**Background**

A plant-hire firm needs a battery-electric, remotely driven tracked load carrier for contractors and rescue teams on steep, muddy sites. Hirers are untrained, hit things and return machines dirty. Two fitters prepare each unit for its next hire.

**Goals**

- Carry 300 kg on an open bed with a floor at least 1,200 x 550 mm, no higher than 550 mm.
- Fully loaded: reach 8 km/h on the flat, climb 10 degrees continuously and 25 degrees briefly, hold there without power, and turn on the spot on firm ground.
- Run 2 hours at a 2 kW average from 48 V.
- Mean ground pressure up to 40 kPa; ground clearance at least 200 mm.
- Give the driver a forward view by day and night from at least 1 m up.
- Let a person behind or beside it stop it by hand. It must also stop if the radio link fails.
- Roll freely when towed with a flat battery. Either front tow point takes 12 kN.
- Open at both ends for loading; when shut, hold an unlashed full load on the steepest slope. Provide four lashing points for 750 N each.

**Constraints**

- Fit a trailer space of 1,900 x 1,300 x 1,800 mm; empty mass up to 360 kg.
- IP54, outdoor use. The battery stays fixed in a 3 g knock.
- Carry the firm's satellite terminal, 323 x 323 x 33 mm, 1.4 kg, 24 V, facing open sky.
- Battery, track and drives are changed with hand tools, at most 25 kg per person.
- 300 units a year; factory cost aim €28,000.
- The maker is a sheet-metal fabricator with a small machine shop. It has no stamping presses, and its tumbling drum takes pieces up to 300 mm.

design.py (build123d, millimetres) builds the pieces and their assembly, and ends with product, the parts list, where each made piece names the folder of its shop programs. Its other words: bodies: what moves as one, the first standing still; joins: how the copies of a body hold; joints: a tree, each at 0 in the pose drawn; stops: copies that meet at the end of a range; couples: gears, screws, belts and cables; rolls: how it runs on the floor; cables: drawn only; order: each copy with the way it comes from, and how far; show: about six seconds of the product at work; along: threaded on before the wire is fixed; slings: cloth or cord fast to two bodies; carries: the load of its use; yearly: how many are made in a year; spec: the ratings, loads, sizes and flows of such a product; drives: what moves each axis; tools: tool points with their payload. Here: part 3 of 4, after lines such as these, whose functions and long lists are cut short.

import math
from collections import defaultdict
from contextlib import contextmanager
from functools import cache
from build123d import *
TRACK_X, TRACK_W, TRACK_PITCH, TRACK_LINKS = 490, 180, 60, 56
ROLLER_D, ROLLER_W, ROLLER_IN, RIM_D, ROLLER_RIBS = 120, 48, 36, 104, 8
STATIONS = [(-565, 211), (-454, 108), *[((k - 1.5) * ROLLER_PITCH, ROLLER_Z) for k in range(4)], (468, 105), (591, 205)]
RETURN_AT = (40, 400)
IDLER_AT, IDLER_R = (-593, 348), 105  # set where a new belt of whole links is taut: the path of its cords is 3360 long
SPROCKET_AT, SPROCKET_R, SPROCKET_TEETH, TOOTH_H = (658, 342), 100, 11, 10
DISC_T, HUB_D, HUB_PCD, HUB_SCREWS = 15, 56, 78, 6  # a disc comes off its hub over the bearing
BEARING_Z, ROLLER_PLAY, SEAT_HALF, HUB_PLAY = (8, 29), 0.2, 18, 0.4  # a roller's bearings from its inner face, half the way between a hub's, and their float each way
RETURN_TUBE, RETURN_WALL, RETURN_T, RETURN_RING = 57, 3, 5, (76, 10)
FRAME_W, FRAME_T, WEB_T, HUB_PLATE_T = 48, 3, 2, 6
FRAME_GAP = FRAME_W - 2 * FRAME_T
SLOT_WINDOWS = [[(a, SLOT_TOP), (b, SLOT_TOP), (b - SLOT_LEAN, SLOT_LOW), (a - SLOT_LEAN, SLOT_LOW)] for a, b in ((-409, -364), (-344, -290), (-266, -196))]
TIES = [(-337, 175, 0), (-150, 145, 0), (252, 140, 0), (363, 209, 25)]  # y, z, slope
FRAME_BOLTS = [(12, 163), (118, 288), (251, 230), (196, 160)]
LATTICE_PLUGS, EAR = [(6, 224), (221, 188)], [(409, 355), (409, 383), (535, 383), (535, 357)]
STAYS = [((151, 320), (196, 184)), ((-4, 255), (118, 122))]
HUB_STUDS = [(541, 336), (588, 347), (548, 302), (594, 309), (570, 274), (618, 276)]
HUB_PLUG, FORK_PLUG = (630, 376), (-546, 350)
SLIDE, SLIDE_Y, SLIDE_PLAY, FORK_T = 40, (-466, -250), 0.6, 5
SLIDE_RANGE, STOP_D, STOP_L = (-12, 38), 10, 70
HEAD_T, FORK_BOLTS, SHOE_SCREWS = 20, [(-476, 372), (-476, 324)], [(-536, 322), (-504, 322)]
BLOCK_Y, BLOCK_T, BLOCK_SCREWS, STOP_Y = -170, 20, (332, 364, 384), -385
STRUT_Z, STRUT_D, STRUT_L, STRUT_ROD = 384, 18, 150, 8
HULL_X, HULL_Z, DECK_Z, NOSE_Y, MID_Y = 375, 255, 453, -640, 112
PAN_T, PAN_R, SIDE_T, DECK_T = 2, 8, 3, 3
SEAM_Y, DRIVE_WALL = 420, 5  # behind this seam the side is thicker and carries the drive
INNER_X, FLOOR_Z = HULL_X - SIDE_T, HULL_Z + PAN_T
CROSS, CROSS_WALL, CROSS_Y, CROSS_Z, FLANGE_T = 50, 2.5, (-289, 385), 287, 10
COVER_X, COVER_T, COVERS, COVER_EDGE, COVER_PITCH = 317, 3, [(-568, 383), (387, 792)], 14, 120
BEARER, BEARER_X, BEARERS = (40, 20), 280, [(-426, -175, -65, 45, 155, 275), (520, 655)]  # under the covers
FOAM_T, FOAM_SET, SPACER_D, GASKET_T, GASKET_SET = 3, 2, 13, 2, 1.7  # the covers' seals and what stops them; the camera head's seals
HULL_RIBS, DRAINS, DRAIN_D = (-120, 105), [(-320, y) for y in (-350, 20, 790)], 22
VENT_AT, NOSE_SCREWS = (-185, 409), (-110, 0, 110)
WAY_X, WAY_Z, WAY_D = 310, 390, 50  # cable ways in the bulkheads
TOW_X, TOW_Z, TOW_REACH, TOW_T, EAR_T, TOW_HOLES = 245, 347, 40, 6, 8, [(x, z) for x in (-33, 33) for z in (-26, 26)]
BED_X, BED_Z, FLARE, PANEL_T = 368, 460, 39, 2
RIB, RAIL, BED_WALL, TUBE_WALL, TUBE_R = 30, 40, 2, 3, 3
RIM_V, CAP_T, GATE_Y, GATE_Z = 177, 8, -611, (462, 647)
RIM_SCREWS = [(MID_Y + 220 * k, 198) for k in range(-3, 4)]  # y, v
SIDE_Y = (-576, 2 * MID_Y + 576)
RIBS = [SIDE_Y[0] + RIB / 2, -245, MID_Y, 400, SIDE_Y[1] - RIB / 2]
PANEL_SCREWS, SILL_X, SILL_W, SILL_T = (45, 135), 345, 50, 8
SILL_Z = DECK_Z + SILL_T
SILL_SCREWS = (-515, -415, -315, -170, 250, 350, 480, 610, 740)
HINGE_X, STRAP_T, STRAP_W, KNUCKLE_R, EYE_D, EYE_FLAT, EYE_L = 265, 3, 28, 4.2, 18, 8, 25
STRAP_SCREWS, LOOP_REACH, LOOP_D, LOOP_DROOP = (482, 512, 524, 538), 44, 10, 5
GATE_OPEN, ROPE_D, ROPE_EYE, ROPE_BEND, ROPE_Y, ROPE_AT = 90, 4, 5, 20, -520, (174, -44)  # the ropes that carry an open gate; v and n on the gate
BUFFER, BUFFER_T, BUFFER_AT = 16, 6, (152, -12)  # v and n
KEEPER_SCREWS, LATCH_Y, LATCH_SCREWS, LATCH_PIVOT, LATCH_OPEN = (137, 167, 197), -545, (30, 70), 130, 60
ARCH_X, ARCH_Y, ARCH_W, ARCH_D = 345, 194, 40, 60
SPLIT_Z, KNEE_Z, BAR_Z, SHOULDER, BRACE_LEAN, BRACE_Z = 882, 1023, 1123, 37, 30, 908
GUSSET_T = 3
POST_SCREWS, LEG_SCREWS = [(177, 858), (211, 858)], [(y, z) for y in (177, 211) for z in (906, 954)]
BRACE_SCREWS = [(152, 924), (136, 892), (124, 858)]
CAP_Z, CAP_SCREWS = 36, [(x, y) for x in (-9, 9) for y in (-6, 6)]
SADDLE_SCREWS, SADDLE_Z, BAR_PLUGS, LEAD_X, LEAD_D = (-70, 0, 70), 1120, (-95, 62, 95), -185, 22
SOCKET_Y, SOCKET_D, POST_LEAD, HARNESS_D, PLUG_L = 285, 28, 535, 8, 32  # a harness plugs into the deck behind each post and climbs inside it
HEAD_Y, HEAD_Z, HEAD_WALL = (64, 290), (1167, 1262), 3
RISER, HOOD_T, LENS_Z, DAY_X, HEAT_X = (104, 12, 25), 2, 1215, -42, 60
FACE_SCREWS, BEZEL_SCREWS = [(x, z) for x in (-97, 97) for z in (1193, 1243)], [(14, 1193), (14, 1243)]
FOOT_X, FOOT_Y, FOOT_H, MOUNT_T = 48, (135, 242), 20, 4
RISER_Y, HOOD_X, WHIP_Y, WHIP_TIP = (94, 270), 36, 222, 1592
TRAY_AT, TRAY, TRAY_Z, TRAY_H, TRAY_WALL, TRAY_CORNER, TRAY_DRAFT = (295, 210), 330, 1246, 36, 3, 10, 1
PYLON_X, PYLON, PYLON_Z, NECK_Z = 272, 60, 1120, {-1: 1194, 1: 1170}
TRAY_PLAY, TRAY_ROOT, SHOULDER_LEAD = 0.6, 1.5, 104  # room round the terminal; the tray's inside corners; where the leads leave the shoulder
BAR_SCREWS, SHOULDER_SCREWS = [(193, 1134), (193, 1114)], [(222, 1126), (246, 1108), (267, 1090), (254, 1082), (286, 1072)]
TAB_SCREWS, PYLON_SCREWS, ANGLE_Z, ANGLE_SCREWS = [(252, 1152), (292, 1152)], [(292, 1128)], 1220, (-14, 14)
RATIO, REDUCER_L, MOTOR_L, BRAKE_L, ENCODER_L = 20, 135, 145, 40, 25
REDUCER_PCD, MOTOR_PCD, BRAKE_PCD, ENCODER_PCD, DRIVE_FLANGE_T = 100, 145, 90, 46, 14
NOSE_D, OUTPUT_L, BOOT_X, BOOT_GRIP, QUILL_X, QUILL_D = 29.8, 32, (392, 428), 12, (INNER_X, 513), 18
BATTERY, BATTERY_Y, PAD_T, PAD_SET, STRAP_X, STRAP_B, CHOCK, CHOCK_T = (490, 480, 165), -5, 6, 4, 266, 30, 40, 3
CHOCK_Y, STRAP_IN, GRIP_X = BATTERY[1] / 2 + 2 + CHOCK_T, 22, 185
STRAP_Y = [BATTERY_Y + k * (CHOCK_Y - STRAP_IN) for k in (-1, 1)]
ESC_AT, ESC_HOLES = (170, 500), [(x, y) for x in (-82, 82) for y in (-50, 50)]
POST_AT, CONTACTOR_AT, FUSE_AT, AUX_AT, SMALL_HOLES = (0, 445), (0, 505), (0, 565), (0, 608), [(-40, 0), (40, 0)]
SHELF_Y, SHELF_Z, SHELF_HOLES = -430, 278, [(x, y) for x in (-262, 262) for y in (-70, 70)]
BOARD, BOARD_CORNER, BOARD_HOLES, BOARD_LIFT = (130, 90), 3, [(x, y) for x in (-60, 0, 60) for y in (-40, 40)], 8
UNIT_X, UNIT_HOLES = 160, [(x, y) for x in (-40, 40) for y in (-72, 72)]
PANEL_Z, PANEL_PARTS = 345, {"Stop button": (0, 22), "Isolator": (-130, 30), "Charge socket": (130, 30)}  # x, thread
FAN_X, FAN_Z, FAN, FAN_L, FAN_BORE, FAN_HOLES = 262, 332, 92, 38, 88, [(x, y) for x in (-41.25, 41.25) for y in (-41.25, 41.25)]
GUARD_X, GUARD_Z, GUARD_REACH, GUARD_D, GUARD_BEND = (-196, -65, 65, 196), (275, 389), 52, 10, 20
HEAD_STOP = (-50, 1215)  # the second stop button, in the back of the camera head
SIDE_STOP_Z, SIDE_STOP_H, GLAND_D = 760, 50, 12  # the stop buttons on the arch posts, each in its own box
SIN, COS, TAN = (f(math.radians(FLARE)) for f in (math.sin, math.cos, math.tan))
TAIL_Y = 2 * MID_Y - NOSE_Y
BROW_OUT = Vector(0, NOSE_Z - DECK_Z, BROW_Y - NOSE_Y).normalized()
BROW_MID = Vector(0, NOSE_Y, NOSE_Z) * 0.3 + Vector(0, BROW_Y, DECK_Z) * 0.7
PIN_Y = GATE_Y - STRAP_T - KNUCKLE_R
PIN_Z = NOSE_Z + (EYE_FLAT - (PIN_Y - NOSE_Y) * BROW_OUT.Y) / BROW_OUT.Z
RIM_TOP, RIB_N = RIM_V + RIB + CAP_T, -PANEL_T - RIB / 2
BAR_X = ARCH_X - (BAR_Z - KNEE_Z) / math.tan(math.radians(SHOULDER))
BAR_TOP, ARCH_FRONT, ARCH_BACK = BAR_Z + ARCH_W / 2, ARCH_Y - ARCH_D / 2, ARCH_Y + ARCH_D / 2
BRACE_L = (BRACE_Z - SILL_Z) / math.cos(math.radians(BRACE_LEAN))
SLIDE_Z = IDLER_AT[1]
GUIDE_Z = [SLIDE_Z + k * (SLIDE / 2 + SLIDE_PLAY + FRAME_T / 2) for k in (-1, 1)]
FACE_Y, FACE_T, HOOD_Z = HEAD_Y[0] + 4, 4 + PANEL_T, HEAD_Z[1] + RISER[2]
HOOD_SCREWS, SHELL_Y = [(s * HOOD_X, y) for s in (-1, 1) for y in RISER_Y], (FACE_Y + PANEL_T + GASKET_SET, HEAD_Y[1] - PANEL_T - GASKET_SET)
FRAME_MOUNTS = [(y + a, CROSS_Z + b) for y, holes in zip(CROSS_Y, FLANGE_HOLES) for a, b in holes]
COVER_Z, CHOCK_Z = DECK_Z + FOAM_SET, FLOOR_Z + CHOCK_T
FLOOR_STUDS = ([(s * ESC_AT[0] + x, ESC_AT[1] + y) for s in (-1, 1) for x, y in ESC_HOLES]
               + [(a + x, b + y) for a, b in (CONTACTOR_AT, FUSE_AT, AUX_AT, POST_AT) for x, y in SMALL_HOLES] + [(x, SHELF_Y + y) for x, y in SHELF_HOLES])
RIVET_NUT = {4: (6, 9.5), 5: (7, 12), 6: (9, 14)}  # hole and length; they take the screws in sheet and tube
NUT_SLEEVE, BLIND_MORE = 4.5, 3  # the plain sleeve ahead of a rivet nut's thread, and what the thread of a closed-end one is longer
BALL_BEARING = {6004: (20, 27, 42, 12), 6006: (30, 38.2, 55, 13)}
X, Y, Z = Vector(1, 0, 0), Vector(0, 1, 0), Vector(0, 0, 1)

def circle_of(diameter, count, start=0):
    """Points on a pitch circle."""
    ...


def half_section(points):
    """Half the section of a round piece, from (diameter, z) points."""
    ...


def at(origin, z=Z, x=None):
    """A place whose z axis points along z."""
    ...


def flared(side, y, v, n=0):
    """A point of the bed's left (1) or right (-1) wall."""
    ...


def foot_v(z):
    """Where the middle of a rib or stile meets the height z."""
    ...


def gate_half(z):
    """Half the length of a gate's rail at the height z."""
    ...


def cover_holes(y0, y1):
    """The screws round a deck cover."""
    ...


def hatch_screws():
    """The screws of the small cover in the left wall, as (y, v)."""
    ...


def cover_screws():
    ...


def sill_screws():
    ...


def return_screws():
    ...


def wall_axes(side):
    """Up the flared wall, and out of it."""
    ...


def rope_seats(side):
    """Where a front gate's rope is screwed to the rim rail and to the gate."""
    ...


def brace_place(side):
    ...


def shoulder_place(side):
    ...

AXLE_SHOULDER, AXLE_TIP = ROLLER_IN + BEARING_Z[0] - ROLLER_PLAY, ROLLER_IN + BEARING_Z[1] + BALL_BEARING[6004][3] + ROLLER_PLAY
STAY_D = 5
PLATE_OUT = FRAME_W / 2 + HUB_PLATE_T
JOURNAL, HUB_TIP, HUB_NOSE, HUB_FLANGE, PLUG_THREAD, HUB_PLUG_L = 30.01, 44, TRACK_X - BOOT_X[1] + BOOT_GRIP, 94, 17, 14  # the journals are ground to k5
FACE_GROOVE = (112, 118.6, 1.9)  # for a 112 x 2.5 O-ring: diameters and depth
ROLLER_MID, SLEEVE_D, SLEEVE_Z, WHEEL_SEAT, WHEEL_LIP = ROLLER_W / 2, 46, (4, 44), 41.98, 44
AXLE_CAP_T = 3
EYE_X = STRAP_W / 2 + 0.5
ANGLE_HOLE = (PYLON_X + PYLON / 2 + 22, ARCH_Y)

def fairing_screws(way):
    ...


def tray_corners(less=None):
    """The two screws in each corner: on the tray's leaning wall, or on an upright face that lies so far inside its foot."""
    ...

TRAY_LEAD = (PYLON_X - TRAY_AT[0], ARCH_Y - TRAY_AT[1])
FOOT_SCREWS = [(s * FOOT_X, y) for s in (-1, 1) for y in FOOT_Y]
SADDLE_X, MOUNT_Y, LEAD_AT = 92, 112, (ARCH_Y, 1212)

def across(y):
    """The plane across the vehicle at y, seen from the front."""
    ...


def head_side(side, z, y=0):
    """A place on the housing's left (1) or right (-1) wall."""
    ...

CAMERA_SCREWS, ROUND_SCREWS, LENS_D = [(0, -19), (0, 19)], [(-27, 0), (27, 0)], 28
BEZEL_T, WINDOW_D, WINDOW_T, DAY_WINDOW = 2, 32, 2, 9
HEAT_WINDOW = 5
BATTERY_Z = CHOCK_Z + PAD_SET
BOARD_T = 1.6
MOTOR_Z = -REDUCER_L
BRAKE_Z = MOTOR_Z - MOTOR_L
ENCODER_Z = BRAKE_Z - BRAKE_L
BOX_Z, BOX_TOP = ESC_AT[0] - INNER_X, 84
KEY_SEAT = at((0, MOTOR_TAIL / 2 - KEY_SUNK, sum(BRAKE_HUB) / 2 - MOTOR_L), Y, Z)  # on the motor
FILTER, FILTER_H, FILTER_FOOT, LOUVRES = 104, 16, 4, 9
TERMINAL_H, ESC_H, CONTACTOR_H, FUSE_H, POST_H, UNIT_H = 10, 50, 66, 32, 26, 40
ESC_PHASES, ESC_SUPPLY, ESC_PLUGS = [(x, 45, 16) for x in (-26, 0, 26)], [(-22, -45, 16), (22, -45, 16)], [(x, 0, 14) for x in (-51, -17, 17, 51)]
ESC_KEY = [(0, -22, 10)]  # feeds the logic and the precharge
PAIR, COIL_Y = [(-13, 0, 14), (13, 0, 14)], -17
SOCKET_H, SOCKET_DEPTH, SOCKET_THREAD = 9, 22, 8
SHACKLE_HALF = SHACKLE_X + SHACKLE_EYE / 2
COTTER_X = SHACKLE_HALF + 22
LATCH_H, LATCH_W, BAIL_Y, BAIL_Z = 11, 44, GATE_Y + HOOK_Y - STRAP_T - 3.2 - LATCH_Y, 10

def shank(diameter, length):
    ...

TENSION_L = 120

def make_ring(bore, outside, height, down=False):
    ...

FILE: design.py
def nut_bore(size, depth):
    """The thread and the plain sleeve of a rivet nut, from its far end up."""
    return [(size, -depth), (size, -NUT_SLEEVE), (size + 0.6, -NUT_SLEEVE)]


@cache
def make_rivet_nut(size):
    hole, length = RIVET_NUT[size]
    with BuildPart() as nut:
        revolve(half_section([(size + 0.6, 0), (hole, 0), (hole, -length), *nut_bore(size, length)]), Axis.Z)
    return nut.part


@cache
def make_blind_nut(size, spacer=0):
    hole, depth = RIVET_NUT[size][0], RIVET_NUT[size][1] + BLIND_MORE
    head = [(SPACER_D, spacer), (SPACER_D, 0)] if spacer else []
    with BuildPart() as nut:
        revolve(half_section([(size + 0.6, spacer), *head, (hole, 0), (hole, -depth - 2), (0, -depth - 2), (0, -depth), *nut_bore(size, depth)]), Axis.Z)
    return nut.part


@cache
def make_hub_plug():
    with BuildPart() as plug:
        revolve(half_section([(0, 4), (27, 4), (29, 3), (29, 0), *shank(24, HUB_PLUG_L)]), Axis.Z)
        with BuildSketch(Plane.XY.offset(4)):
            RegularPolygon(6, 6, major_radius=False)
        extrude(amount=-7.5, mode=Mode.SUBTRACT)
    return plug.part


def make_inner_ring(size):
    bore, shoulder, _, width = BALL_BEARING[size]
    return make_ring(bore, shoulder, width)


def make_outer_ring(size):
    _, shoulder, outside, width = BALL_BEARING[size]
    return make_ring(shoulder + 0.6, outside, width)


@cache
def make_set_screw(length):
    with BuildPart() as screw:
        revolve(half_section([(0, 0), *shank(6, length)]), Axis.Z)
    return screw.part


@cache
def make_o_ring(bore, cord):
    with BuildPart() as ring:
        Torus((bore + cord) / 2, cord / 2)
    return ring.part


# ======== Where each copy stands, in the order in which it is fitted
places, bodies, joins, order = defaultdict(list), defaultdict(list, hull=[]), [], []
joints, couples, stops, drives, slings, benches = [], [], [], [], [], [order]
SIDES = {"left": 1, "right": -1}
SHOULDER_HOLE = shoulder_place(1) * at((ARCH_W / 2, 0, SHOULDER_LEAD), X, Z)
HEAD_SOCKET = head_side(-1, *LEAD_AT[::-1])
ENDS = {"front": Location(), "rear": Pos(0, 2 * MID_Y, 0) * Rot(0, 0, 180)}


def listed(vector):
    return [round(v, 4) + 0 for v in vector]


def edgewise(x, y=0, z=0, turn=0):
    """For a piece that is drawn as seen from the left side."""
    return at((x, y, z), X, Y) * Rot(0, 0, turn)


def on_axis(side, x, centre, way=1):
    """On a cross axis, with z pointing outboard (way 1) or inboard (-1)."""
    return at((side * x, *centre), X * side * way, Y * side * way)


def toward(place, way=Z):
    return (place * Pos(way)).position - place.position


def copy_of(piece, place, body="hull"):
    places[piece].append(place)
    name = f"{piece}-{len(places[piece])}"
    bodies[body].append(name)
    return name


def step(copies, way=None, travel=0, **how):
    benches[-1].append({"put": copies, **({"from": listed(way), "travel": travel} if way is not None else {}), **how})


def put(piece, place, way=None, travel=40, body="hull", **how):
    """One copy, which comes from that way; the first of a group needs none."""
    name = copy_of(piece, place, body)
    step([name], way, travel, **how)
    return name


def fit(piece, seats, travel, body="hull", way=Z):
    """Copies that don't touch each other, each coming along that axis of its own place."""
    names, by_way = [copy_of(piece, seat, body) for seat in seats], defaultdict(list)
    for name, seat in zip(names, seats):
        by_way[tuple(listed(toward(seat, way)))].append(name)
    for direction, some in by_way.items():
        step(some, direction, travel)
    return names


@contextmanager
def aside(name, way=None, travel=0, **how):
    """What is fitted inside is built on a bench first, then put in as one."""
    benches.append([])
    yield
    steps = benches.pop()
    benches[-1].append({"group": name, "steps": steps})
    step(["@" + name], way, travel, **how)


def join(how, first, second):
    joins.extend([a, b, how] for a in ([first] if isinstance(first, str) else first) for b in ([second] if isinstance(second, str) else second))


def rivet_nuts(size, wall, seats, body="hull", kind="Rivet"):
    # They are set by upsetting the sleeve behind the wall; the bulge is left out
    join("crimp", wall, fit(f"{kind} nut M{size}", seats, 25, body))


def lead_seal(wall, seat):
    join("press", wall, fit("Lead seal", [seat * Pos(0, 0, -TUBE_WALL / 2)], 15))


def hinge(name, on, point, axis=X, **more):
    joints.append({"name": name, "type": "hinge", "on": on, "moves": name, "at": listed(point), "axis": listed(axis), **more})


def bearing(size, place, way, inner_body, outer_body, travel=30):
    # All bearings are sealed and greased for life; balls, cage and seals are left out
    rings = [copy_of(f"Bearing {size} inner ring", place, inner_body), copy_of(f"Bearing {size} outer ring", place, outer_body)]
    step(rings, way, travel)
    return rings


def weld_hull():
    """All seams are MAG fillet or corner welds, sealed all round on the outside."""
    pan = put("Hull pan", Location())
    join("press", pan, fit("Stud M6x16", [Pos(x, y, HULL_Z) for x, y in FLOOR_STUDS], 20, way=-Z))
    join("weld", pan, fit("Tow backing", [at((s * TOW_X, NOSE_Y + PAN_T, TOW_Z), -Y, X) * Pos(0, 0, -FLANGE_T) for s in (1, -1)], 100, way=-Z))
    chocks = []
    for k, y in zip((-1, 1), STRAP_Y):
        with aside(f"battery chock {len(chocks) + 1}", Z, 220):
            chocks.append(put("Battery chock", at((0, BATTERY_Y + k * CHOCK_Y, FLOOR_Z), -X * k, -Y * k)))
            join("press", chocks[-1], fit("Stud M6x16", [Pos(s * STRAP_X, y, FLOOR_Z) for s in (1, -1)], 20, way=-Z))
    sides = [put("Hull side", edgewise(s * (INNER_X + SIDE_T / 2)), X * s) for s in (1, -1)]
    drive_walls = [put("Drive wall", edgewise(s * (INNER_X + DRIVE_WALL / 2)), X * s) for s in (1, -1)]
    join("weld", pan, chocks + sides + drive_walls)
    join("weld", chocks, sides)
    props = []
    for s, side, drive_wall in zip((1, -1), sides, drive_walls):
        ribs = [put("Hull rib", at((0, y, 0), -Y * s, X * s), Z, 200) for y in HULL_RIBS]
        join("weld", side, [drive_wall, *ribs])
        props += ribs
    for y, flange in zip(CROSS_Y, ("Front flange", "Rear flange")):
        member = put("Cross member", edgewise(0, y, CROSS_Z), X, 2 * TRACK_X)
        join("weld", member, sides + [put(flange, edgewise(s * (TRACK_X - FRAME_W / 2 - FLANGE_T / 2), y, CROSS_Z), X * s) for s in (1, -1)])
        join("weld", put("Bulkhead", Location(across(y)), Z, 160), sides + [member])
    deck = put("Deck", Pos(0, 0, DECK_Z - DECK_T), Z)
    join("weld", deck, sides + drive_walls + props + [pan])
    join("weld", pan, fit("Tail guard", [Pos(x, TAIL_Y, 0) for x in GUARD_X], 20, way=Y))
    for end in ENDS.values():
        for s in (1, -1):
            eyes = [put("Hinge eye", end * at((s * HINGE_X + k * EYE_X, PIN_Y, PIN_Z), X * k, -BROW_OUT), toward(end, BROW_OUT)) for k in (1, -1)]
            join("weld", [pan, put("Hinge loop", end * Pos(s * HINGE_X, PIN_Y, PIN_Z) * Rot(LOOP_DROOP, 0, 0), toward(end, -Y))], eyes)
    return pan, sides, deck


def fit_hull():
    pan, sides, deck = weld_hull()
    rivet_nuts(6, deck, [Pos(x, y, DECK_Z) for x, y in cover_screws()], kind="Cover")
    rivet_nuts(6, deck, [Pos(x, y, DECK_Z) for x, y in sill_screws()], kind="Blind")
    for y in CROSS_Y:
        fit("Grommet", [at((x, y, WAY_Z), Y if y < 0 else -Y) for x in (-WAY_X, 0, WAY_X)], 20)
    fit("Grommet", [at((s * WAY_X, y, WAY_Z), -Y) for s in (1, -1) for y in HULL_RIBS], 20)
    join("press", pan, fit("Drain valve", [Pos(x, y, HULL_Z + PAN_T / 2) for x, y in DRAINS], 15, way=-Z))
    blanked = [at(BROW_MID + X * x, BROW_OUT) for x in NOSE_SCREWS]
    rivet_nuts(5, pan, blanked, kind="Blind")
    fit("Button screw M5x10", blanked, 15)
    for s, side in zip((1, -1), sides):
        rivet_nuts(6, side, [on_axis(s, HULL_X, p) for p in return_screws()], kind="Blind")
        put("Vent", on_axis(s, HULL_X, VENT_AT), X * s)
        put("Panel nut M16", on_axis(s, INNER_X, VENT_AT, -1), path=[[-s * 120, 0, 0], [0, 0, 80]])
        put("Harness socket", Pos(s * SILL_X, SOCKET_Y, DECK_Z), Z)
        put("Panel nut M22", at((s * SILL_X, SOCKET_Y, DECK_Z - DECK_T), -Z), path=[[0, 0, -30], [-s * 100, 0, 0], [0, 0, 80]])
    for piece, (x, thread) in PANEL_PARTS.items():
        put(piece, at((x, TAIL_Y, PANEL_Z), Y, X), Y, 60)
        put(f"Panel nut M{thread}", at((x, TAIL_Y - PAN_T, PANEL_Z), -Y), -Y, 50)


def fit_fan(s):
    """The left fan blows in and the right one out: 45 l/s through the mats carry 800 W of the drives' heat away with a rise of 15 K."""
    outside, inside = at((s * FAN_X, TAIL_Y, FAN_Z), Y, -X), at((s * FAN_X, TAIL_Y - PAN_T, FAN_Z), -Y, X)
    way_in = [[0, -120, 0], [-s * 40, 0, 0], [0, 0, 200]]
    put("Fan", inside if s > 0 else outside * Pos(0, 0, -PAN_T - FAN_L), path=way_in)
    put("Fan filter", outside, Y, 60)
    fit("Cap screw M4x50", [outside * Pos(x, y, FILTER_FOOT) for x, y in FAN_HOLES], 70)
    step([copy_of("Lock nut M4", inside * Pos(x, y, FAN_L)) for x, y in FAN_HOLES], path=way_in)


def fit_tow_point(side, s):
    pin, shackle = Vector(s * TOW_X, NOSE_Y - TOW_REACH, TOW_Z), f"{side} shackle"
    with aside(f"{side} tow bracket", -Y, 30):
        plate = put("Tow plate", at((pin.X, NOSE_Y, TOW_Z), -Y, X))
        join("weld", plate, [put("Tow ear", edgewise(pin.X + x, pin.Y, pin.Z), -Y) for x in (-11, 11)])
    fit("Button screw M10x20", [at((pin.X + x, NOSE_Y - TOW_T, TOW_Z + z), -Y) for x, z in TOW_HOLES], 25)
    put("Shackle bow", Pos(pin), -Y, 60, shackle)
    bolt = put("Shackle bolt", at(pin, X, Y), -X, 125, shackle)
    put("Shackle nut", at(pin + X * SHACKLE_HALF, X), X, 35, shackle)
    # The cotter pin slips in and is held by spreading its legs
    join("press", bolt, put("Cotter pin", Pos(pin + X * COTTER_X), Z, 80, shackle))
    hinge(shackle, "hull", pin, slack=True)

def fit_drive(side, s):
    sprocket, rotor, base = f"{side} sprocket", f"{side} rotor", on_axis(s, INNER_X, SPROCKET_AT)
    up = lambda z: base * Pos(0, 0, z)
    back = lambda x, y, z: base * Pos(x, y, z) * Rot(180, 0, 0)
    with aside(f"{side} drive", path=[[-s * 44, 0, 0], [0, -140, 0], [-s * 100, 0, 0], [0, 0, 220]]):
        reducer = [copy_of("Reducer case", base), copy_of("Reducer output", base, sprocket), copy_of("Reducer input", base, rotor)]
        step(reducer)
        motor = [copy_of("Motor stator", up(MOTOR_Z)), copy_of("Motor rotor", up(MOTOR_Z), rotor)]
        step(motor, -X * s, 60)
        join("press", motor[1], reducer[2])
        fit("Cap screw M8x25", [back(x, y, MOTOR_Z - 12) for x, y in circle_of(MOTOR_PCD, 4, 45)], 30)
        # The brake slides on by hand, with the key uppermost, so that no force goes through the motor's bearings
        fit("Brake key", [up(MOTOR_Z) * KEY_SEAT], 10, rotor)
        step([copy_of("Brake body", up(BRAKE_Z)), copy_of("Brake disc", up(BRAKE_Z), rotor)], -X * s, 70)
        fit("Cap screw M5x50", [back(x, y, ENCODER_Z) for x, y in circle_of(BRAKE_PCD, 3, 30)], 55)
        put("Encoder", up(ENCODER_Z), -X * s, 30)
        fit("Button screw M3x30", [back(x, y, ENCODER_Z - ENCODER_L + 1) for x, y in circle_of(ENCODER_PCD, 2)], 35)
    put("Pilot O-ring", up(DRIVE_WALL + 0.75), X * s, 50)
    put("Face O-ring", up(DRIVE_WALL + FACE_GROOVE[2] / 2), X * s, 50)
    with aside(f"{side} drive flange", X * s, 50):
        join("press", put("Drive flange", up(DRIVE_WALL)), put("Shaft seal", up(DRIVE_WALL + 5), X * s, 15))
    seats = [up(DRIVE_WALL + DRIVE_FLANGE_T) * Pos(p) for p in circle_of(REDUCER_PCD, 4, 45)]
    fit("Sealing washer", seats, 15)
    fit("Cap screw M8x35", [seat * Pos(0, 0, 1) for seat in seats], 40)
    with aside(f"{side} boot", X * s, 30):
        boot = put("Spline boot", on_axis(s, BOOT_X[0], SPROCKET_AT), body=sprocket)
        join("clamp", boot, [put("Boot clip", on_axis(s, x + way * 2, SPROCKET_AT, way), -X * s * way, 15, sprocket) for x, way in zip(BOOT_X, (1, -1))])
    hinge(rotor, "hull", up(MOTOR_Z - MOTOR_L / 2).position)
    couples.append({"follows": rotor, "drive": sprocket, "ratio": RATIO, "between": [reducer[2], reducer[1]], "unit": True})
    drives.append({"joint": sprocket, "by": motor, "rated": 114, "peak": 200, "speed": 1500, "brake": True})


def fit_disc(s, centre, piece, body, holder):
    """A sprocket or idler on its hub. The inner rings, which carry the turning load, are pressed on; the outer rings slide in their housings."""
    hub = put(f"{piece} hub", on_axis(s, TRACK_X, centre), body=body)
    disc = put(piece, edgewise(s * TRACK_X, *centre), -X * s, 100, body)
    fit("Hub screw M8x25", [on_axis(s, TRACK_X - DISC_T / 2, centre, -1) * Pos(p) for p in circle_of(HUB_PCD, HUB_SCREWS, 30)], 30, body)
    for way in (1, -1):
        inner, _ = bearing(6006, on_axis(s, TRACK_X + way * SEAT_HALF, centre, way), X * s * way, body, holder, 70)
        join("press", hub, inner)
    return disc


def fit_hub_plate(name, s, way, piece, centre, plug, body):
    thickness = FORK_T if piece == "Fork plate" else HUB_PLATE_T
    x = s * (TRACK_X + way * (PLATE_OUT - thickness / 2))
    with aside(name, X * s * way, 70):
        plate = put(piece, edgewise(x), body=body)
        join("weld", plate, put("Hub housing", on_axis(s, TRACK_X, centre, way), X * s * way, 30, body))
        fit("Button screw M6x6", [on_axis(s, TRACK_X + way * PLATE_OUT, plug, way)], 12, body)
        if piece == "Fork plate":
            put("Fork keeper", edgewise(x + s * way * (FORK_T + FRAME_T) / 2), X * s * way, 20, body)
            put("Slide shoe", edgewise(x - s * way * (FORK_T + HUB_PLATE_T) / 2), -X * s * way, 20, body)
            fit("Button screw M6x16", [on_axis(s, TRACK_X + way * (PLATE_OUT + FRAME_T), p, way) for p in SHOE_SCREWS], 20, body)


def fit_hub_plug(s, way, centre, body):
    fit("Hub plug", [on_axis(s, TRACK_X + way * HUB_TIP, centre, way)], 20, body)


def weld_frame(side, s):
    """Axles, ties and webs stand on the inner plate; the lattice plate closes the box."""
    out, mid, face = X * s, s * TRACK_X, TRACK_X + FRAME_W / 2
    inner = put("Inner plate", edgewise(s * (TRACK_X - (FRAME_W - FRAME_T) / 2)))
    join("press", inner, fit("Stud M8x20", [on_axis(s, TRACK_X - FRAME_GAP / 2, p, -1) for p in HUB_STUDS], 25, way=-Z))
    held = fit("Axle", [on_axis(s, TRACK_X, p) for p in STATIONS], 70)
    fit("Frame spacer", [on_axis(s, TRACK_X, p) for p in FRAME_BOLTS], 30)
    lying = lambda y, z, slope: edgewise(mid, y, z, slope) * Rot(90 * s, 0, 0)
    held += fit("Frame tie", [lying(*tie) for tie in TIES], 30, way=Y)
    held += [put("Guide strip", lying(0, z, 0), out) for z in GUIDE_Z]
    held += [put("Slot web", edgewise(mid, *window[1]), out) for window in SLOT_WINDOWS]
    held += [put(f"{kind} web", edgewise(mid), out) for kind in ("Hex", "Kite", "Low", "Long", "Corner", "Rear", "Top")]
    with aside(f"{side} lattice plate", out, 70):
        lattice = put("Lattice plate", edgewise(s * (face - FRAME_T / 2)))
        join("press", lattice, fit("Stud M8x20", [on_axis(s, face - FRAME_T, p) for p in HUB_STUDS], 25, way=-Z))
    join("weld", [inner, lattice], held)
    for piece, (a, b) in zip(("Upright stay", "Cross stay"), STAYS):
        join("weld", lattice, put(piece, at((s * (face + STAY_D / 2), *a), Vector(0, *b) - Vector(0, *a)), out))
    put("Stay plate", edgewise(s * (face + FRAME_T / 2), *FRAME_BOLTS[-1]), out)
    fit("Large washer M8", [on_axis(s, face, FRAME_BOLTS[0])], 15)
    fit("Button screw M8x60", [on_axis(s, face, p) for p in FRAME_BOLTS[1:-1]], 65)
    fit("Button screw M8x65", [on_axis(s, face + FRAME_T, FRAME_BOLTS[k]) for k in (0, -1)], 70)
    fit("Button screw M6x6", [on_axis(s, face, p) for p in LATTICE_PLUGS], 12)
    fit("Lock nut M8", [on_axis(s, face - FRAME_W, p, -1) for p in FRAME_BOLTS], 20)


def fit_tensioner(side, s):
    slide, idler, screw, x = f"{side} slide", f"{side} idler", f"{side} tension screw", s * TRACK_X
    with aside(f"{side} idler fork", -Y, 400):
        bar = put("Slide bar", at((x, SLIDE_Y[0], SLIDE_Z), Y, Z), body=slide)
        nut = put("Slide nut", at((x, SLIDE_Y[1] - HEAD_T, SLIDE_Z), Y, Z), Y, 30, slide)
        join("weld", bar, [nut, put("Slide head", at((x, SLIDE_Y[0] - HEAD_T / 2, SLIDE_Z), -Y, X), -Y, 30, slide)])
        with aside(f"{side} idler wheel", -Y, 50):
            disc = fit_disc(s, IDLER_AT, "Idler", idler, slide)
        for way in (1, -1):
            fit_hub_plate(f"{side} fork plate {way}", s, way, "Fork plate", IDLER_AT, FORK_PLUG, slide)
            fit("Cap screw M8x20", [on_axis(s, TRACK_X + way * PLATE_OUT, p, way) for p in FORK_BOLTS], 25, slide)
            fit_hub_plug(s, way, IDLER_AT, idler)
    with aside(f"{side} thrust block", path=[[0, TENSION_L - 15, 0], [0, 0, 120]]):
        put("Guide block", at((x, BLOCK_Y, SLIDE_Z), -Y, X))
        spindle = put("Tension screw", at((x, BLOCK_Y + BLOCK_T / 2, SLIDE_Z), Y), Y, TENSION_L + 5, screw)
        for k in range(2):
            put("Jam nut M16", at((x, BLOCK_Y - BLOCK_T / 2 - 0.2 - 8 * k, SLIDE_Z), -Y), -Y, TENSION_L, screw)
    fit("Cap screw M6x12", [on_axis(s, TRACK_X + way * FRAME_W / 2, (BLOCK_Y, z), way) for way in (1, -1) for z in BLOCK_SCREWS], 16)
    # The gas spring gives the belt its pretension; the screw is then turned until it runs free of load, and is locked
    strut = at((x, BLOCK_Y - BLOCK_T / 2, STRUT_Z), -Y, X)
    step([copy_of("Gas spring body", strut), copy_of("Gas spring rod", strut, slide)], path=[[0, -15, 0], [0, 0, 60]])
    stop = put("Stop pin", Pos(x, STOP_Y, SLIDE_Z - SLIDE / 2 - 5), Z, STOP_L + 10, slide)
    join("press", bar, stop)
    lock = fit("Set screw M6x12", [on_axis(s, TRACK_X - 8 - 12, (BLOCK_Y, SLIDE_Z), -1)], 20)
    joints.append({"name": slide, "type": "slide", "on": "hull", "moves": slide, "at": [x, SLIDE_Y[1], SLIDE_Z], "axis": listed(Y), "range": list(SLIDE_RANGE)})
    hinge(screw, "hull", (x, BLOCK_Y, SLIDE_Z), Y, range=[-end / 2 * 360 for end in SLIDE_RANGE[::-1]], holds_by=[*lock, spindle])
    hinge(idler, slide, (x, *IDLER_AT))
    couples.append({"follows": slide, "drive": screw, "ratio": -2 / 360, "between": [nut, spindle]})
    stops.extend({"joint": slide, "at": end, "between": [stop, f"Guide strip-{len(places['Guide strip'])}"]} for end in SLIDE_RANGE)
    return disc


def fit_roller(name, s, way, centre):
    seat = on_axis(s, TRACK_X + way * ROLLER_IN, centre, way)
    out = toward(seat)
    with aside(name, out, 50):
        sleeve, wheel, tyre = put("Roller sleeve", seat, body=name), put("Roller wheel", seat, out, 50, name), put("Roller tyre", seat, out, 50, name)
        join("overmould", wheel, sleeve)
        join("overmould", tyre, wheel)
        join("press", sleeve, [bearing(6004, seat * Pos(0, 0, z), out * k, "hull", name)[1] for z, k in zip(BEARING_Z, (-1, 1))])
        join("press", sleeve, put("Dust shield", seat * Pos(0, 0, SLEEVE_Z[0]), -out, 15, name))
    hinge(name, "hull", (seat * Pos(0, 0, ROLLER_MID)).position)
    return tyre, seat * Pos(0, 0, AXLE_TIP - ROLLER_IN)


def fit_axle_caps(ends):
    fit("Axle cap", ends, 25)
    fit("Axle screw M8x16", [end * Pos(0, 0, AXLE_CAP_T) for end in ends], 35)


def fit_return_bracket(side, s):
    face = HULL_X + RETURN_T
    with aside(f"{side} return bracket", X * s, 20):
        flange = put("Return flange", edgewise(s * (face - RETURN_T / 2), *RETURN_AT))
        tube, collar = put("Return tube", on_axis(s, face, RETURN_AT), X * s), put("Return collar", on_axis(s, face, RETURN_AT), X * s, 140)
        rib = put("Return rib", at((s * face, *RETURN_AT), -Y * s, X * s), -Z)
        join("weld", flange, [tube, collar, rib])
        join("weld", tube, [collar, rib, put("Return axle", on_axis(s, TRACK_X, RETURN_AT), X * s)])
    fit("Button screw M6x20", [on_axis(s, face, p) for p in return_screws()], 25)


def fit_side(side, s):
    sprocket, idler = f"{side} sprocket", f"{side} idler"
    fit_return_bracket(side, s)
    with aside(f"{side} frame", X * s, 120):
        weld_frame(side, s)
        with aside(f"{side} sprocket wheel", Y, 260):
            toothed = fit_disc(s, SPROCKET_AT, "Sprocket", sprocket, "hull")
        for way in (1, -1):
            fit_hub_plate(f"{side} hub plate {way}", s, way, "Hub plate", SPROCKET_AT, HUB_PLUG, "hull")
            fit("Lock nut M8", [on_axis(s, TRACK_X + way * PLATE_OUT, p, way) for p in HUB_STUDS], 20)
        followers = {idler: fit_tensioner(side, s)}
        ends = []
        for k, centre in enumerate(STATIONS, 1):
            for way, which in ((1, "outer"), (-1, "inner")):
                name = f"{side} {which} roller {k}"
                followers[name], end = fit_roller(name, s, way, centre)
                ends.append(end)
        fit_axle_caps(ends)
    fit("Frame washer", [on_axis(s, TRACK_X - FRAME_GAP / 2, p) for p in FRAME_MOUNTS], 70)
    fit("Cap screw M10x16", [on_axis(s, TRACK_X - FRAME_GAP / 2 + 2, p) for p in FRAME_MOUNTS], 70)
    followers[f"{side} return roller"], end = fit_roller(f"{side} return roller", s, 1, RETURN_AT)
    fit_axle_caps([end])
    put("Quill shaft", on_axis(s, sum(QUILL_X) / 2, SPROCKET_AT), X * s, 170, sprocket)
    put("Wave spring", on_axis(s, QUILL_X[1], SPROCKET_AT), X * s, 30, sprocket)
    fit_hub_plug(s, 1, SPROCKET_AT, sprocket)
    track = put("Track", edgewise(s * TRACK_X), in_place="wound")
    hinge(sprocket, "hull", (s * TRACK_X, *SPROCKET_AT))
    couples.extend({"follows": name, "drive": sprocket, "between": [wheel, toothed], "belt": track} for name, wheel in followers.items())


def fit_electrics():
    put("Auxiliary fuse", Pos(*AUX_AT, FLOOR_Z), path=[[0, 0, 25], [0, -90, 0], [0, 0, 200]])
    nuts = [Pos(AUX_AT[0] + a, AUX_AT[1] + b, FLOOR_Z + 4) for a, b in SMALL_HOLES]
    for piece, (x, y), holes in [*[("Motor controller", (s * ESC_AT[0], ESC_AT[1]), ESC_HOLES) for s in (1, -1)], ("Contactor", CONTACTOR_AT, SMALL_HOLES),
                                 ("Main fuse", FUSE_AT, SMALL_HOLES), ("Minus post", POST_AT, SMALL_HOLES)]:
        put(piece, Pos(x, y, FLOOR_Z), Z, 220)
        nuts += [Pos(x + a, y + b, FLOOR_Z + 4) for a, b in holes]
    with aside("electronics", Z, 220):
        shelf = put("Electronics shelf", Pos(0, SHELF_Y, FLOOR_Z))
        join("press", shelf, fit("Standoff M3x10", [Pos(x, SHELF_Y + y, SHELF_Z - PANEL_T) for x, y in BOARD_HOLES], 15, way=-Z))
        rivet_nuts(4, shelf, [Pos(s * UNIT_X + x, SHELF_Y + y, SHELF_Z) for s in (1, -1) for x, y in UNIT_HOLES])
        put("Controller board", Pos(0, SHELF_Y, SHELF_Z + BOARD_LIFT), Z)
        fit("Button screw M3x8", [Pos(x, SHELF_Y + y, SHELF_Z + BOARD_LIFT + BOARD_T) for x, y in BOARD_HOLES], 12)
        for piece, s in (("Converter", 1), ("Radio router", -1)):
            put(piece, Pos(s * UNIT_X, SHELF_Y, SHELF_Z), Z)
        fit("Button screw M4x16", [Pos(s * UNIT_X + x, SHELF_Y + y, SHELF_Z + 4) for s in (1, -1) for x, y in UNIT_HOLES], 20)
    for k, y in enumerate(STRAP_Y, 1):
        join("glue", f"Battery chock-{k}", put("Battery pad", Pos(0, y, CHOCK_Z), Z, 220))
    put("Battery", Pos(0, BATTERY_Y, BATTERY_Z), Z, 220)
    fit("Battery strap", [Pos(0, y, CHOCK_Z) for y in STRAP_Y], 220)
    nuts += [Pos(s * STRAP_X, y, CHOCK_Z + STRAP_T) for s in (1, -1) for y in STRAP_Y] + [Pos(x, SHELF_Y + y, FLOOR_Z + PANEL_T) for x, y in SHELF_HOLES]
    fit("Lock nut M6", nuts, 20)


def fit_covers():
    for end, cover, bearers in zip(("Front", "Rear"), COVERS, BEARERS):
        put(f"{end} gasket", Pos(0, 0, DECK_Z), Z)
        with aside(f"{end.lower()} floor", Z, 40):
            floor = put(f"{end} cover", Pos(0, 0, COVER_Z))
            for piece, over_battery in (("Cover bearer", False), ("Steel bearer", True)):
                seats = [at((0, y, COVER_Z - BEARER[1] / 2), X, Y) for y in bearers if (abs(y - BATTERY_Y) < BATTERY[1] / 2) == over_battery]
                join("glue", floor, fit(piece, seats, 20, way=-Y))
        fit("Button screw M6x16", [Pos(x, y, COVER_Z + COVER_T) for x, y in cover_holes(*cover)], 20)


def cap_place(s):
    return brace_place(s) * at((ARCH_D / 2, 0, BRACE_L + CAP_Z - 10), X, Y)


def both_sides(s, points, out=0):
    """Seats at (y, z) on both sides of the left or right post."""
    return [on_axis(1, s * ARCH_X + way * (ARCH_W / 2 + out), p, way) for way in (1, -1) for p in points]


def fit_bed_side(side, s):
    """The frame is TIG welded."""
    up, out = wall_axes(s)
    flat = lambda n: at(flared(s, 0, 0, n), Y.cross(up), Y)
    with aside(f"{side} bed wall", Z, 60):
        sill = put("Sill", Pos(s * SILL_X, 0, DECK_Z))
        ribs = fit("Bed rib", [at(flared(s, y, foot_v(SILL_Z), RIB_N), up, out) for y in RIBS], 30)
        rail, cap = (put(piece, at(flared(s, MID_Y, v, RIB_N), -Y * s, out), up) for piece, v in (("Rim rail", RIM_V + RIB / 2), ("Rim cap", RIM_TOP - CAP_T / 2)))
        join("weld", ribs, [sill, rail])
        join("weld", rail, cap)
        post, brace = put(f"{side.title()} post", Pos(s * ARCH_X, ARCH_Y, SILL_Z), Z), put("Arch brace", brace_place(s), -Y + Z)
        join("weld", sill, [post, brace])
        rivet_nuts(4, brace, [cap_place(s) * Pos(p) for p in CAP_SCREWS])
        rivet_nuts(4, rail, [at(flared(s, y, v, -PANEL_T), out) for y, v in RIM_SCREWS])
        rivet_nuts(6, rail, [end * rope_seats(s * k)[0] for end, k in zip(ENDS.values(), (1, -1))])
        for tube, screws in ((post, POST_SCREWS), (brace, BRACE_SCREWS)):
            rivet_nuts(6, tube, both_sides(s, screws))
        for rib, end, k in zip((ribs[0], ribs[-1]), ENDS.values(), (1, -1)):
            join("glue", rib, fit("Gate buffer", [end * at(flared(s * k, SIDE_Y[0], *BUFFER_AT), -Y, wall_axes(s * k)[0])], 15))
        for rib, y in zip(ribs, RIBS):
            rivet_nuts(6, rib, [at(flared(s, y, v, -PANEL_T), out) for v in PANEL_SCREWS])
        panel = put(f"{side.title()} panel", flat(-PANEL_T / 2), out)
        fit("Button screw M6x16", [at(flared(s, y, v), out) for y in RIBS for v in PANEL_SCREWS], 20)
        fit("Button screw M4x12", [at(flared(s, y, v), out) for y, v in RIM_SCREWS], 16)
        if s > 0:
            rivet_nuts(4, panel, [at(flared(s, y, v), out) for y, v in hatch_screws()])
            put("Side cover", flat(PANEL_T / 2), out)
            fit("Button screw M4x12", [at(flared(s, y, v, PANEL_T), out) for y, v in hatch_screws()], 16)
        lead_seal(post, at((s * ARCH_X, ARCH_BACK, POST_LEAD), Y))
        outside = at((s * (ARCH_X + ARCH_W / 2), ARCH_Y, SIDE_STOP_Z), X * s, Z)
        rivet_nuts(4, post, [outside * Pos(p) for p in SMALL_HOLES])
        put("Side stop", outside, X * s, 60)
        fit("Button screw M4x16", [outside * Pos(x, y, 4) for x, y in SMALL_HOLES], 20)
    fit("Button screw M6x20", [Pos(s * SILL_X, y, SILL_Z) for y in SILL_SCREWS], 24)
    fit("Harness plug", [Pos(s * SILL_X, SOCKET_Y, DECK_Z + SOCKET_H)], 20)


def fit_gate(name, end):
    gate, middle, ahead, keepers = f"{name} gate", GATE_Y + RIB / 2, toward(end, -Y), []
    rail = lambda z: end * at((gate_half(z), middle, z), -X, Z)
    with aside(gate, ahead + Z * 0.6, 80):
        rails = [put("Gate low rail", rail(GATE_Z[0] + RAIL / 2), body=gate)]
        posts = [put("Gate hinge post" if x else "Gate middle post", end * Pos(x, middle, GATE_Z[0] + RAIL), Z, 30, gate) for x in (-HINGE_X, 0, HINGE_X)]
        rails.append(put("Gate top rail", rail(GATE_Z[1] - RAIL / 2), Z, 30, gate))
        stiles = [put("Gate stile", end * at(flared(s, middle, foot_v(GATE_Z[0]), RIB_N), *wall_axes(s)), toward(end, X * s), 30, gate) for s in (1, -1)]
        join("weld", rails, posts + stiles + [put("Gate sheet", end * Location(across(GATE_Y + RIB + PANEL_T / 2)), -ahead, 30, gate)])
        rivet_nuts(6, rails[1], [end * rope_seats(s)[1] for s in (1, -1)], gate)
        for s, post, stile in zip((1, -1), posts[::-2], stiles):
            rivet_nuts(5, rails[0], [end * at((s * HINGE_X, GATE_Y, STRAP_SCREWS[0]), -Y)], gate)
            rivet_nuts(5, post, [end * at((s * HINGE_X, GATE_Y, z), -Y) for z in STRAP_SCREWS[1:]], gate)
            rivet_nuts(5, stile, [end * at(flared(s, GATE_Y, v, RIB_N), -Y) for v in KEEPER_SCREWS], gate)
        for s in (1, -1):
            put("Hinge strap", end * edgewise(s * HINGE_X, PIN_Y, PIN_Z), ahead, 30, gate)
            keepers.append(put("Latch keeper", end * at(flared(s, GATE_Y, 0, RIB_N), Y.cross(wall_axes(s)[0]), Y), ahead, 40, gate))
        fit("Button screw M5x16", [end * at(p - Y * STRAP_T, -Y) for s in (1, -1)
                                   for p in [Vector(s * HINGE_X, GATE_Y, z) for z in STRAP_SCREWS] + [flared(s, GATE_Y, v, RIB_N) for v in KEEPER_SCREWS]], 20, gate)
    half = EYE_X + EYE_L
    fit("Hinge bolt M8x90", [end * at((s * (HINGE_X - half), PIN_Y, PIN_Z), -X * s) for s in (1, -1)], 95)
    fit("Lock nut M8", [end * at((s * (HINGE_X + half), PIN_Y, PIN_Z), X * s) for s in (1, -1)], 15)
    for side, s in SIDES.items():
        rope = put(f"{side.title()} gate rope", end, toward(end, Vector(-s * COS, 0.3, SIN)), 60)
        for seat, body in zip(rope_seats(s), ("hull", gate)):
            fit("Button screw M6x20", [end * seat * Pos(0, 0, ROPE_EYE)], 24, body)
        slings.append([rope, "hull", gate])
    opened = {}
    for k, (s, keeper) in enumerate(zip((1, -1), keepers), 1):
        latch, up = f"{name} latch {k}", wall_axes(s)[0]
        seat = end * at(flared(s, LATCH_Y, RIM_TOP, RIB_N), up, Y.cross(up))
        # The bail swings on the lever and draws the keeper up past centre; lever and bail move as one here
        unit_copies = [copy_of("Latch base", seat), copy_of("Latch lever", seat, latch)]
        step(unit_copies, toward(seat), 40)
        fit("Button screw M5x10", [seat * Pos(0, y, 3) for y in LATCH_SCREWS], 35)
        hinge(latch, "hull", (seat * Pos(0, LATCH_PIVOT, LATCH_H)).position, toward(seat, -X), range=[0, LATCH_OPEN], holds_by=unit_copies[::-1])
        opened[latch] = LATCH_OPEN
    hinge(gate, "hull", (end * Pos(0, PIN_Y, PIN_Z)).position, toward(end, X), range=[0, GATE_OPEN], after=opened, holds_by=[unit_copies[1], keeper])


def both_faces(points):
    """Seats at (x, z) on the front and the back of the arch."""
    return [at((x, ARCH_Y + way * ARCH_D / 2, z), Y * way) for way in (-1, 1) for x, z in points]


def fit_arch():
    with aside("upper arch", Z, 60):
        bar = put("Arch bar", at((BAR_X, ARCH_Y, BAR_Z), -X, Z))
        for side, s in SIDES.items():
            shoulder = put(f"{side.title()} shoulder", shoulder_place(s), X * s)
            leg = put("Arch leg", at((s * ARCH_X, ARCH_Y, SPLIT_Z), Z, X * s), -Z)
            join("weld", shoulder, [bar, leg])
            rivet_nuts(6, leg, both_sides(s, LEG_SCREWS))
        rivet_nuts(5, "Left shoulder-1", both_faces(SHOULDER_SCREWS))
        rivet_nuts(5, bar, both_faces(BAR_SCREWS))
        rivet_nuts(6, bar, [at((x, ARCH_FRONT, SADDLE_Z), -Y) for x in SADDLE_SCREWS])
        blanked = [at((x, ARCH_Y, BAR_Z - ARCH_W / 2), -Z) for x in BAR_PLUGS]
        rivet_nuts(5, bar, blanked)
        fit("Button screw M5x10", blanked, 15)
    lead_seal(bar, Pos(LEAD_X, ARCH_Y, BAR_TOP))
    lead_seal("Left shoulder-1", SHOULDER_HOLE)
    grip = ARCH_W / 2 + GUSSET_T
    for s in (1, -1):
        for k in (1, -1):
            put("Gusset", edgewise(s * ARCH_X + k * (grip - GUSSET_T / 2)), X * k)
        fit("Button screw M6x16", both_sides(s, POST_SCREWS + LEG_SCREWS + BRACE_SCREWS, GUSSET_T), 20)
        fit("Brace cap", [cap_place(s)], 20)
        fit("Button screw M4x12", [cap_place(s) * Pos(x, y, GUSSET_T) for x, y in CAP_SCREWS], 16)


def fit_terminal():
    faces = {way: ARCH_Y + way * (ARCH_D / 2 + GUSSET_T) for way in (-1, 1)}
    for way, y in faces.items():
        put("Shoulder plate", Location(across(y - way * GUSSET_T / 2)), Y * way)
        fit("Button screw M5x16", [at((x, y, z), Y * way) for x, z in BAR_SCREWS + SHOULDER_SCREWS], 20)
    with aside("pylon", Z, 90):
        pylon = put("Pylon", Pos(PYLON_X, ARCH_Y, PYLON_Z))
        rivet_nuts(5, pylon, both_faces(TAB_SCREWS + PYLON_SCREWS) + [at((PYLON_X + PYLON / 2, ARCH_Y + y, ANGLE_Z), X) for y in ANGLE_SCREWS])
    for (way, y), piece in zip(faces.items(), ("Front fairing", "Rear fairing")):
        put(piece, Location(), Y * way)
        fit("Button screw M5x16", [at((x, y, z), Y * way) for x, z in PYLON_SCREWS] + [at((x, y + way * PANEL_T, z), Y * way) for x, z in TAB_SCREWS], 20)
    put("Tray angle", Pos(PYLON_X + PYLON / 2, ARCH_Y, TRAY_Z), X)
    fit("Button screw M5x16", [at((PYLON_X + PYLON / 2 + GUSSET_T, ARCH_Y + y, ANGLE_Z), X) for y in ANGLE_SCREWS], 20)
    with aside("terminal", Z, 40):
        tray = Pos(*TRAY_AT, TRAY_Z)
        put("Terminal tray", tray)
        put("Terminal", tray * Pos(0, 0, TRAY_WALL), Z, 50)
        # The screws from below clamp the terminal; those in the corners only steady it and are set snug.
        fit("Button screw M4x10", [tray * at(*corner) for corner in tray_corners()], 14)
        fit("Harness plug", [tray * at((*TRAY_LEAD, TRAY_WALL), -Z)], 20)
    fit("Button screw M5x12", [at((x, y, TRAY_Z - PANEL_T), -Z) for way in (-1, 1) for x, y in fairing_screws(way)] + [at((*ANGLE_HOLE, TRAY_Z - GUSSET_T), -Z)], 16)


def fit_head():
    """Windows and bezels are bedded in sealant."""
    front = Location(across(FACE_Y))
    with aside("camera head", Z - Y, 60):
        housing = put("Camera housing", Location())
        fit("Harness socket", [HEAD_SOCKET], 30)
        put("Panel nut M22", HEAD_SOCKET * Pos(0, 0, -HEAD_WALL) * Rot(180, 0, 0), path=[listed(toward(HEAD_SOCKET, -Z) * 25), [0, 120, 0]])
        join("glue", housing, fit("Name plate", [head_side(1, LENS_Z + 7, sum(HEAD_Y) / 2 + 6)], 15))
        fit("Hood riser", [Pos(0, y, HEAD_Z[1]) for y in RISER_Y], 15)
        put("Camera hood", Location(), Z)
        fit("Button screw M4x35", [Pos(x, y, HOOD_Z + HOOD_T) for x, y in HOOD_SCREWS], 40)
        put("Antenna", Pos(0, WHIP_Y, HEAD_Z[1]), Z, 60)
        put("Panel nut M16", at((0, WHIP_Y, HEAD_Z[1] - HEAD_WALL), -Z), path=[[0, 0, -35], [0, 100, 0]])
        put("Head gasket", Location(across(SHELL_Y[0])), -Y)
        with aside("camera face", -Y, 80):
            face = put("Camera face", front * Pos(0, 0, -PANEL_T))
            for piece, x in (("Day camera", DAY_X), ("Thermal camera", HEAT_X)):
                put(piece, front * Pos(x, LENS_Z, -PANEL_T), Y)
            fit("Button screw M3x8", [front * Pos(x + a, LENS_Z + b) for x in (DAY_X, HEAT_X) for a, b in CAMERA_SCREWS], 12)
            join("glue", put("Round bezel", front * Pos(HEAT_X, LENS_Z), -Y), [face, put("Thermal window", front * Pos(HEAT_X, LENS_Z, HEAT_WINDOW), -Y)])
            fit("Button screw M3x8", [front * Pos(HEAT_X + a, LENS_Z + b, -PANEL_T) * Rot(180, 0, 0) for a, b in ROUND_SCREWS], 12)
            join("glue", put("Square bezel", front, -Y), [face, put("Day window", front * Pos(DAY_X, LENS_Z, DAY_WINDOW), -Y)])
            fit("Tapping screw 3.5x9.5", [front * Pos(x, z, BEZEL_T) for x, z in BEZEL_SCREWS], 14)
        fit("Tapping screw 3.5x16", [front * Pos(x, z, BEZEL_T * (x < 0)) for x, z in FACE_SCREWS], 20)
        put("Head gasket", Location(across(SHELL_Y[1] + GASKET_T)), Y)
        with aside("camera back", Y, 60):
            put("Camera back", Location(across(HEAD_Y[1])))
            put("Stop button", at((HEAD_STOP[0], HEAD_Y[1], HEAD_STOP[1]), Y, X), Y, 60)
            put("Panel nut M22", at((HEAD_STOP[0], HEAD_Y[1] - PANEL_T, HEAD_STOP[1]), -Y), -Y, 50)
        fit("Tapping screw 3.5x16", [at((x, HEAD_Y[1], z), Y) for x, z in FACE_SCREWS], 20)
        fit("Camera foot", [Pos(s * FOOT_X, sum(FOOT_Y) / 2, HEAD_Z[0] - FOOT_H) for s in (1, -1)], 20, way=-Z)
        put("Camera plate", Pos(0, 0, BAR_TOP), -Z)
        with aside("saddle", -Z, 30):
            saddle = put("Camera saddle", Location())
            join("weld", saddle, [put("Saddle rib", edgewise(x, ARCH_FRONT - GUSSET_T, BAR_TOP - GUSSET_T), -Y - Z) for x in (-84, 26)])
        fit("Button screw M5x35", [at((x, y, BAR_TOP - GUSSET_T * (y < ARCH_Y)), -Z) for x, y in FOOT_SCREWS], 40)
    fit("Button screw M6x16", [at((x, ARCH_FRONT - GUSSET_T, SADDLE_Z), -Y) for x in SADDLE_SCREWS], 20)
    fit("Harness plug", [HEAD_SOCKET * Pos(0, 0, SOCKET_H)], 20)


fit_hull()
for side_name, sign in SIDES.items():
    fit_tow_point(side_name, sign)
    fit_fan(sign)
    fit_drive(side_name, sign)
for side_name, sign in SIDES.items():
    fit_side(side_name, sign)
fit_electrics()
fit_covers()
for side_name, sign in SIDES.items():
    fit_bed_side(side_name, sign)
for end_name, end_place in ENDS.items():
    fit_gate(end_name, end_place)
fit_arch()
fit_terminal()
fit_head()


# ======== Wiring
# 48 V drive rail, 200 A: battery - fuse - isolator - contactor - both motor controllers (35 and 25 mm2), back through the minus post.
# 48 V auxiliary rail, 15 A fuse: tapped ahead of the contactor, so that video outlives a stop; it feeds the converter and each controller's logic and precharge.
# 24 V rail, 10 A: from the converter to the controller board (4 A), both fans (0.8 A each), the radio router (and over Ethernet both cameras) and the terminal.
# 5 V and 3.3 V rails, 1 A: made on the controller board. Each motor controller gives 5 V to its encoder and Hall sensors.
# Motors: three 16 mm2 phases each from its own controller (72 A rated, 130 A at the sprocket's 200 Nm); Hall sensors, thermistor and encoder go back to it.
# The controllers hold the torque to 190 Nm when the board's tilt sensor reads more than 15 degrees nose up.
# Brakes (24 V, 0.8 A) and contactor coil (24 V, 0.2 A): switched by the board; their supply runs through the first contact of all four stop buttons.
# Stop buttons: one on the tail, one on the back of the camera head and one on each arch post. Their second contacts feed the controllers' enable inputs; the board compares both channels.
# Mast: each post holds one harness with a keyed plug at each end, drawn in on a cord before its slit seals go in. Each branches inside its post to the stop button there. The left one takes 24 V and Ethernet to the terminal;
# the right one takes Ethernet, the antenna's coaxial line and both stop channels to the camera head.
# In the hull the leads are laced into looms between the grommets, and every stud wears a rubber cap.
# CAN: radio router - board - right controller - left controller - battery. The charge socket goes to the battery's protection board.
cables = []
RED, BLACK, ORANGE, GREY = "red rubber", "black rubber", "orange rubber", "dark grey rubber"
BEND = 3.2  # radius of a bend, in cable diameters


def cable(diameter, finish, *corners):
    """A cable on the hull that runs straight between its corners."""
    points = [Vector(p) for p in corners]
    ways = [(b - a).normalized() for a, b in zip(points, points[1:])]
    through = [(points[0], ways[0])]
    for corner, come, go in zip(points[1:], ways, ways[1:]):
        reach = BEND * diameter * math.tan(math.radians(come.get_angle(go)) / 2)
        if reach > 0.5:
            through += [(corner - come * reach, come), (corner + go * reach, go)]
    through.append((points[-1], ways[-1]))
    cables.append({"d": diameter, "finish": finish, "through": [["hull", listed(point), listed(way)] for point, way in through]})


def lane(side, slot):
    """x and z of one of the fourteen places in the grommets along a wall: seven in a zigzag, then the seven beside them."""
    return side * WAY_X + 7 * (-1) ** slot, WAY_Z + 5.5 * (slot % 7 - 3)


def along_wall(port, side, slot, to_y):
    """From a port in the front bay up, across and back along a wall."""
    x, z = lane(side, slot)
    return [port, (port.X, port.Y, z), (x, port.Y, z), (x, to_y, z)]

def bridge(first, second, z):
    """Up from one port, over, and down to another."""
    return [first, (first.X, first.Y, z), (second.X, second.Y, z), second]


def ports(centre, z, terminals):
    return [Vector(centre[0] + x, centre[1] + y, z + TERMINAL_H) for x, y, _ in terminals]


def wire_power():
    minus, plus, _, charge = PACK
    post, contactor, fuse = (ports(centre, FLOOR_Z + height, PAIR) for centre, height in ((POST_AT, POST_H), (CONTACTOR_AT, CONTACTOR_H), (FUSE_AT, FUSE_H)))
    isolator, socket, wall = INSIDE["Isolator"], INSIDE["Charge socket"], CROSS_Y[1]
    cable(11, RED, plus, plus + Y * 25, (13, wall - 30, 388), (13, fuse[1].Y, 388), fuse[1])
    cable(11, BLACK, minus, minus + Y * 25, (-13, wall - 30, 381), (-13, post[0].Y, 381), post[0])
    cable(11, RED, fuse[0], (-13, fuse[0].Y, 420), (-13, 730, 420), isolator + (7, -40, 0), isolator + X * 7)
    feed = contactor[0] + (-7, 0, -4)
    cable(11, RED, isolator - X * 7, isolator + (-7, -30, 0), (-85, 735, 425), (-85, 600, 425), (-85, feed.Y + 70, feed.Z), (-85, feed.Y, feed.Z), feed)
    cable(9, RED, charge, charge + Y * 50, (3, charge.Y + 50, 405), (3, wall + 25, 405), (95, 480, 402), (95, 590, 420), (95, 735, 420), socket - Y * 35, socket)
    for s, stud in zip((-1, 1), post):
        inner, outer = ports((s * ESC_AT[0], ESC_AT[1]), FLOOR_Z + ESC_H, ESC_SUPPLY)[::s]
        lug, end = stud + (s * 7, 0, -4), inner + (-s * 8, 0, -4)
        cable(9, BLACK, lug, lug + X * s * 25, end - X * s * 55, end)
        cable(9, RED, contactor[1], (13, contactor[1].Y, 368), (s * 120, outer.Y, 368), (outer.X, outer.Y, 368), outer)
    tap, aux = ports(AUX_AT, FLOOR_Z + POST_H, PAIR)
    cable(5, RED, contactor[0] + (0, 7, -4), contactor[0] + (0, 25, -4), (-44, 545, feed.Z), tap + (-31, -30, -4), tap + (-31, 0, -4), tap + (-7, 0, -4))
    cable(5, RED, *along_wall(CONVERTER[5], 1, 0, 530), (110, 530, lane(1, 0)[1]), (60, 535, feed.Z), aux + (31, -30, -4), aux + (31, 0, -4), aux + (7, 0, -4))
    cable(5, BLACK, *along_wall(CONVERTER[4], 1, 1, 420), (40, 420, lane(1, 1)[1]), post[1] + (0, -25, 50), post[1])
    for s in (1, -1):
        key = ports((s * ESC_AT[0], ESC_AT[1]), FLOOR_Z + ESC_H, ESC_KEY)[0]
        cable(4, RED, aux, (aux.X, aux.Y, 359), (s * 45, 590, 359), (s * 45, key.Y, 359), (key.X, key.Y, 359), key)


def wire_drive(side, s):
    centre, axis_y, axis_z = (s * ESC_AT[0], ESC_AT[1]), *SPROCKET_AT
    box, top = s * (INNER_X + BOX_Z), axis_z + BOX_TOP - 12
    for phase in ports(centre, FLOOR_Z + ESC_H, ESC_PHASES):
        cable(8, ORANGE, phase, (phase.X, phase.Y, top), (phase.X, axis_y - 32, top))
    encoder, _, _, halls = ports(centre, FLOOR_Z + ESC_H, ESC_PLUGS)[::s]
    cable(5, GREY, halls, (halls.X, halls.Y, top + 4), (box + s * 62, axis_y, top + 4), (box + s * 42, axis_y, top + 4))
    x = s * (INNER_X + ENCODER_Z - ENCODER_L / 2)
    cable(5, GREY, encoder, (encoder.X, encoder.Y, axis_z + 12), (x, axis_y - 70, axis_z), (x, axis_y - 29, axis_z))
    x, z = s * (INNER_X + BRAKE_Z - BRAKE_L + 10), lane(s, 5)[1]
    cable(5, BLACK, *along_wall(PLUGS[f"{side} brake"], s, 5, 580), (x - s * 10, 580, z), (x, 580, axis_z), (x, axis_y - 53, axis_z))


def wire_signals():
    right, left = (ports((s * ESC_AT[0], ESC_AT[1]), FLOOR_Z + ESC_H, ESC_PLUGS) for s in (-1, 1))
    coil, stop = Vector(CONTACTOR_AT[0], CONTACTOR_AT[1] + COIL_Y, FLOOR_Z + CONTACTOR_H + TERMINAL_H), INSIDE["Stop button"]
    cable(5, RED, *bridge(CONVERTER[2], PLUGS["supply"], 350))
    cable(5, RED, *bridge(CONVERTER[0], ROUTER[1], 350))
    cable(5, GREY, *bridge(ROUTER[5], PLUGS["radio"], 350))
    for port, slot, end in ((PLUGS["contactor"], 3, coil), (PLUGS["drives"], 4, right[1])):
        z = lane(-1, slot)[1]
        cable(5, GREY, *along_wall(port, -1, slot, 478), (end.X - 40, 478, z), (end.X, end.Y, z), end)
    cable(5, RED, *along_wall(PLUGS["stop"], 1, 6, 425), (55, 425, 416), (55, 735, 416), stop - Y * 35, stop)
    cable(5, GREY, *bridge(right[2], left[1], 428))
    cable(5, GREY, left[2], (left[2].X, left[2].Y, 428), (35, 445, 428), (-13, CROSS_Y[1] + 30, 398), (-13, 320, 398), PACK[2] + Y * 50, PACK[2])
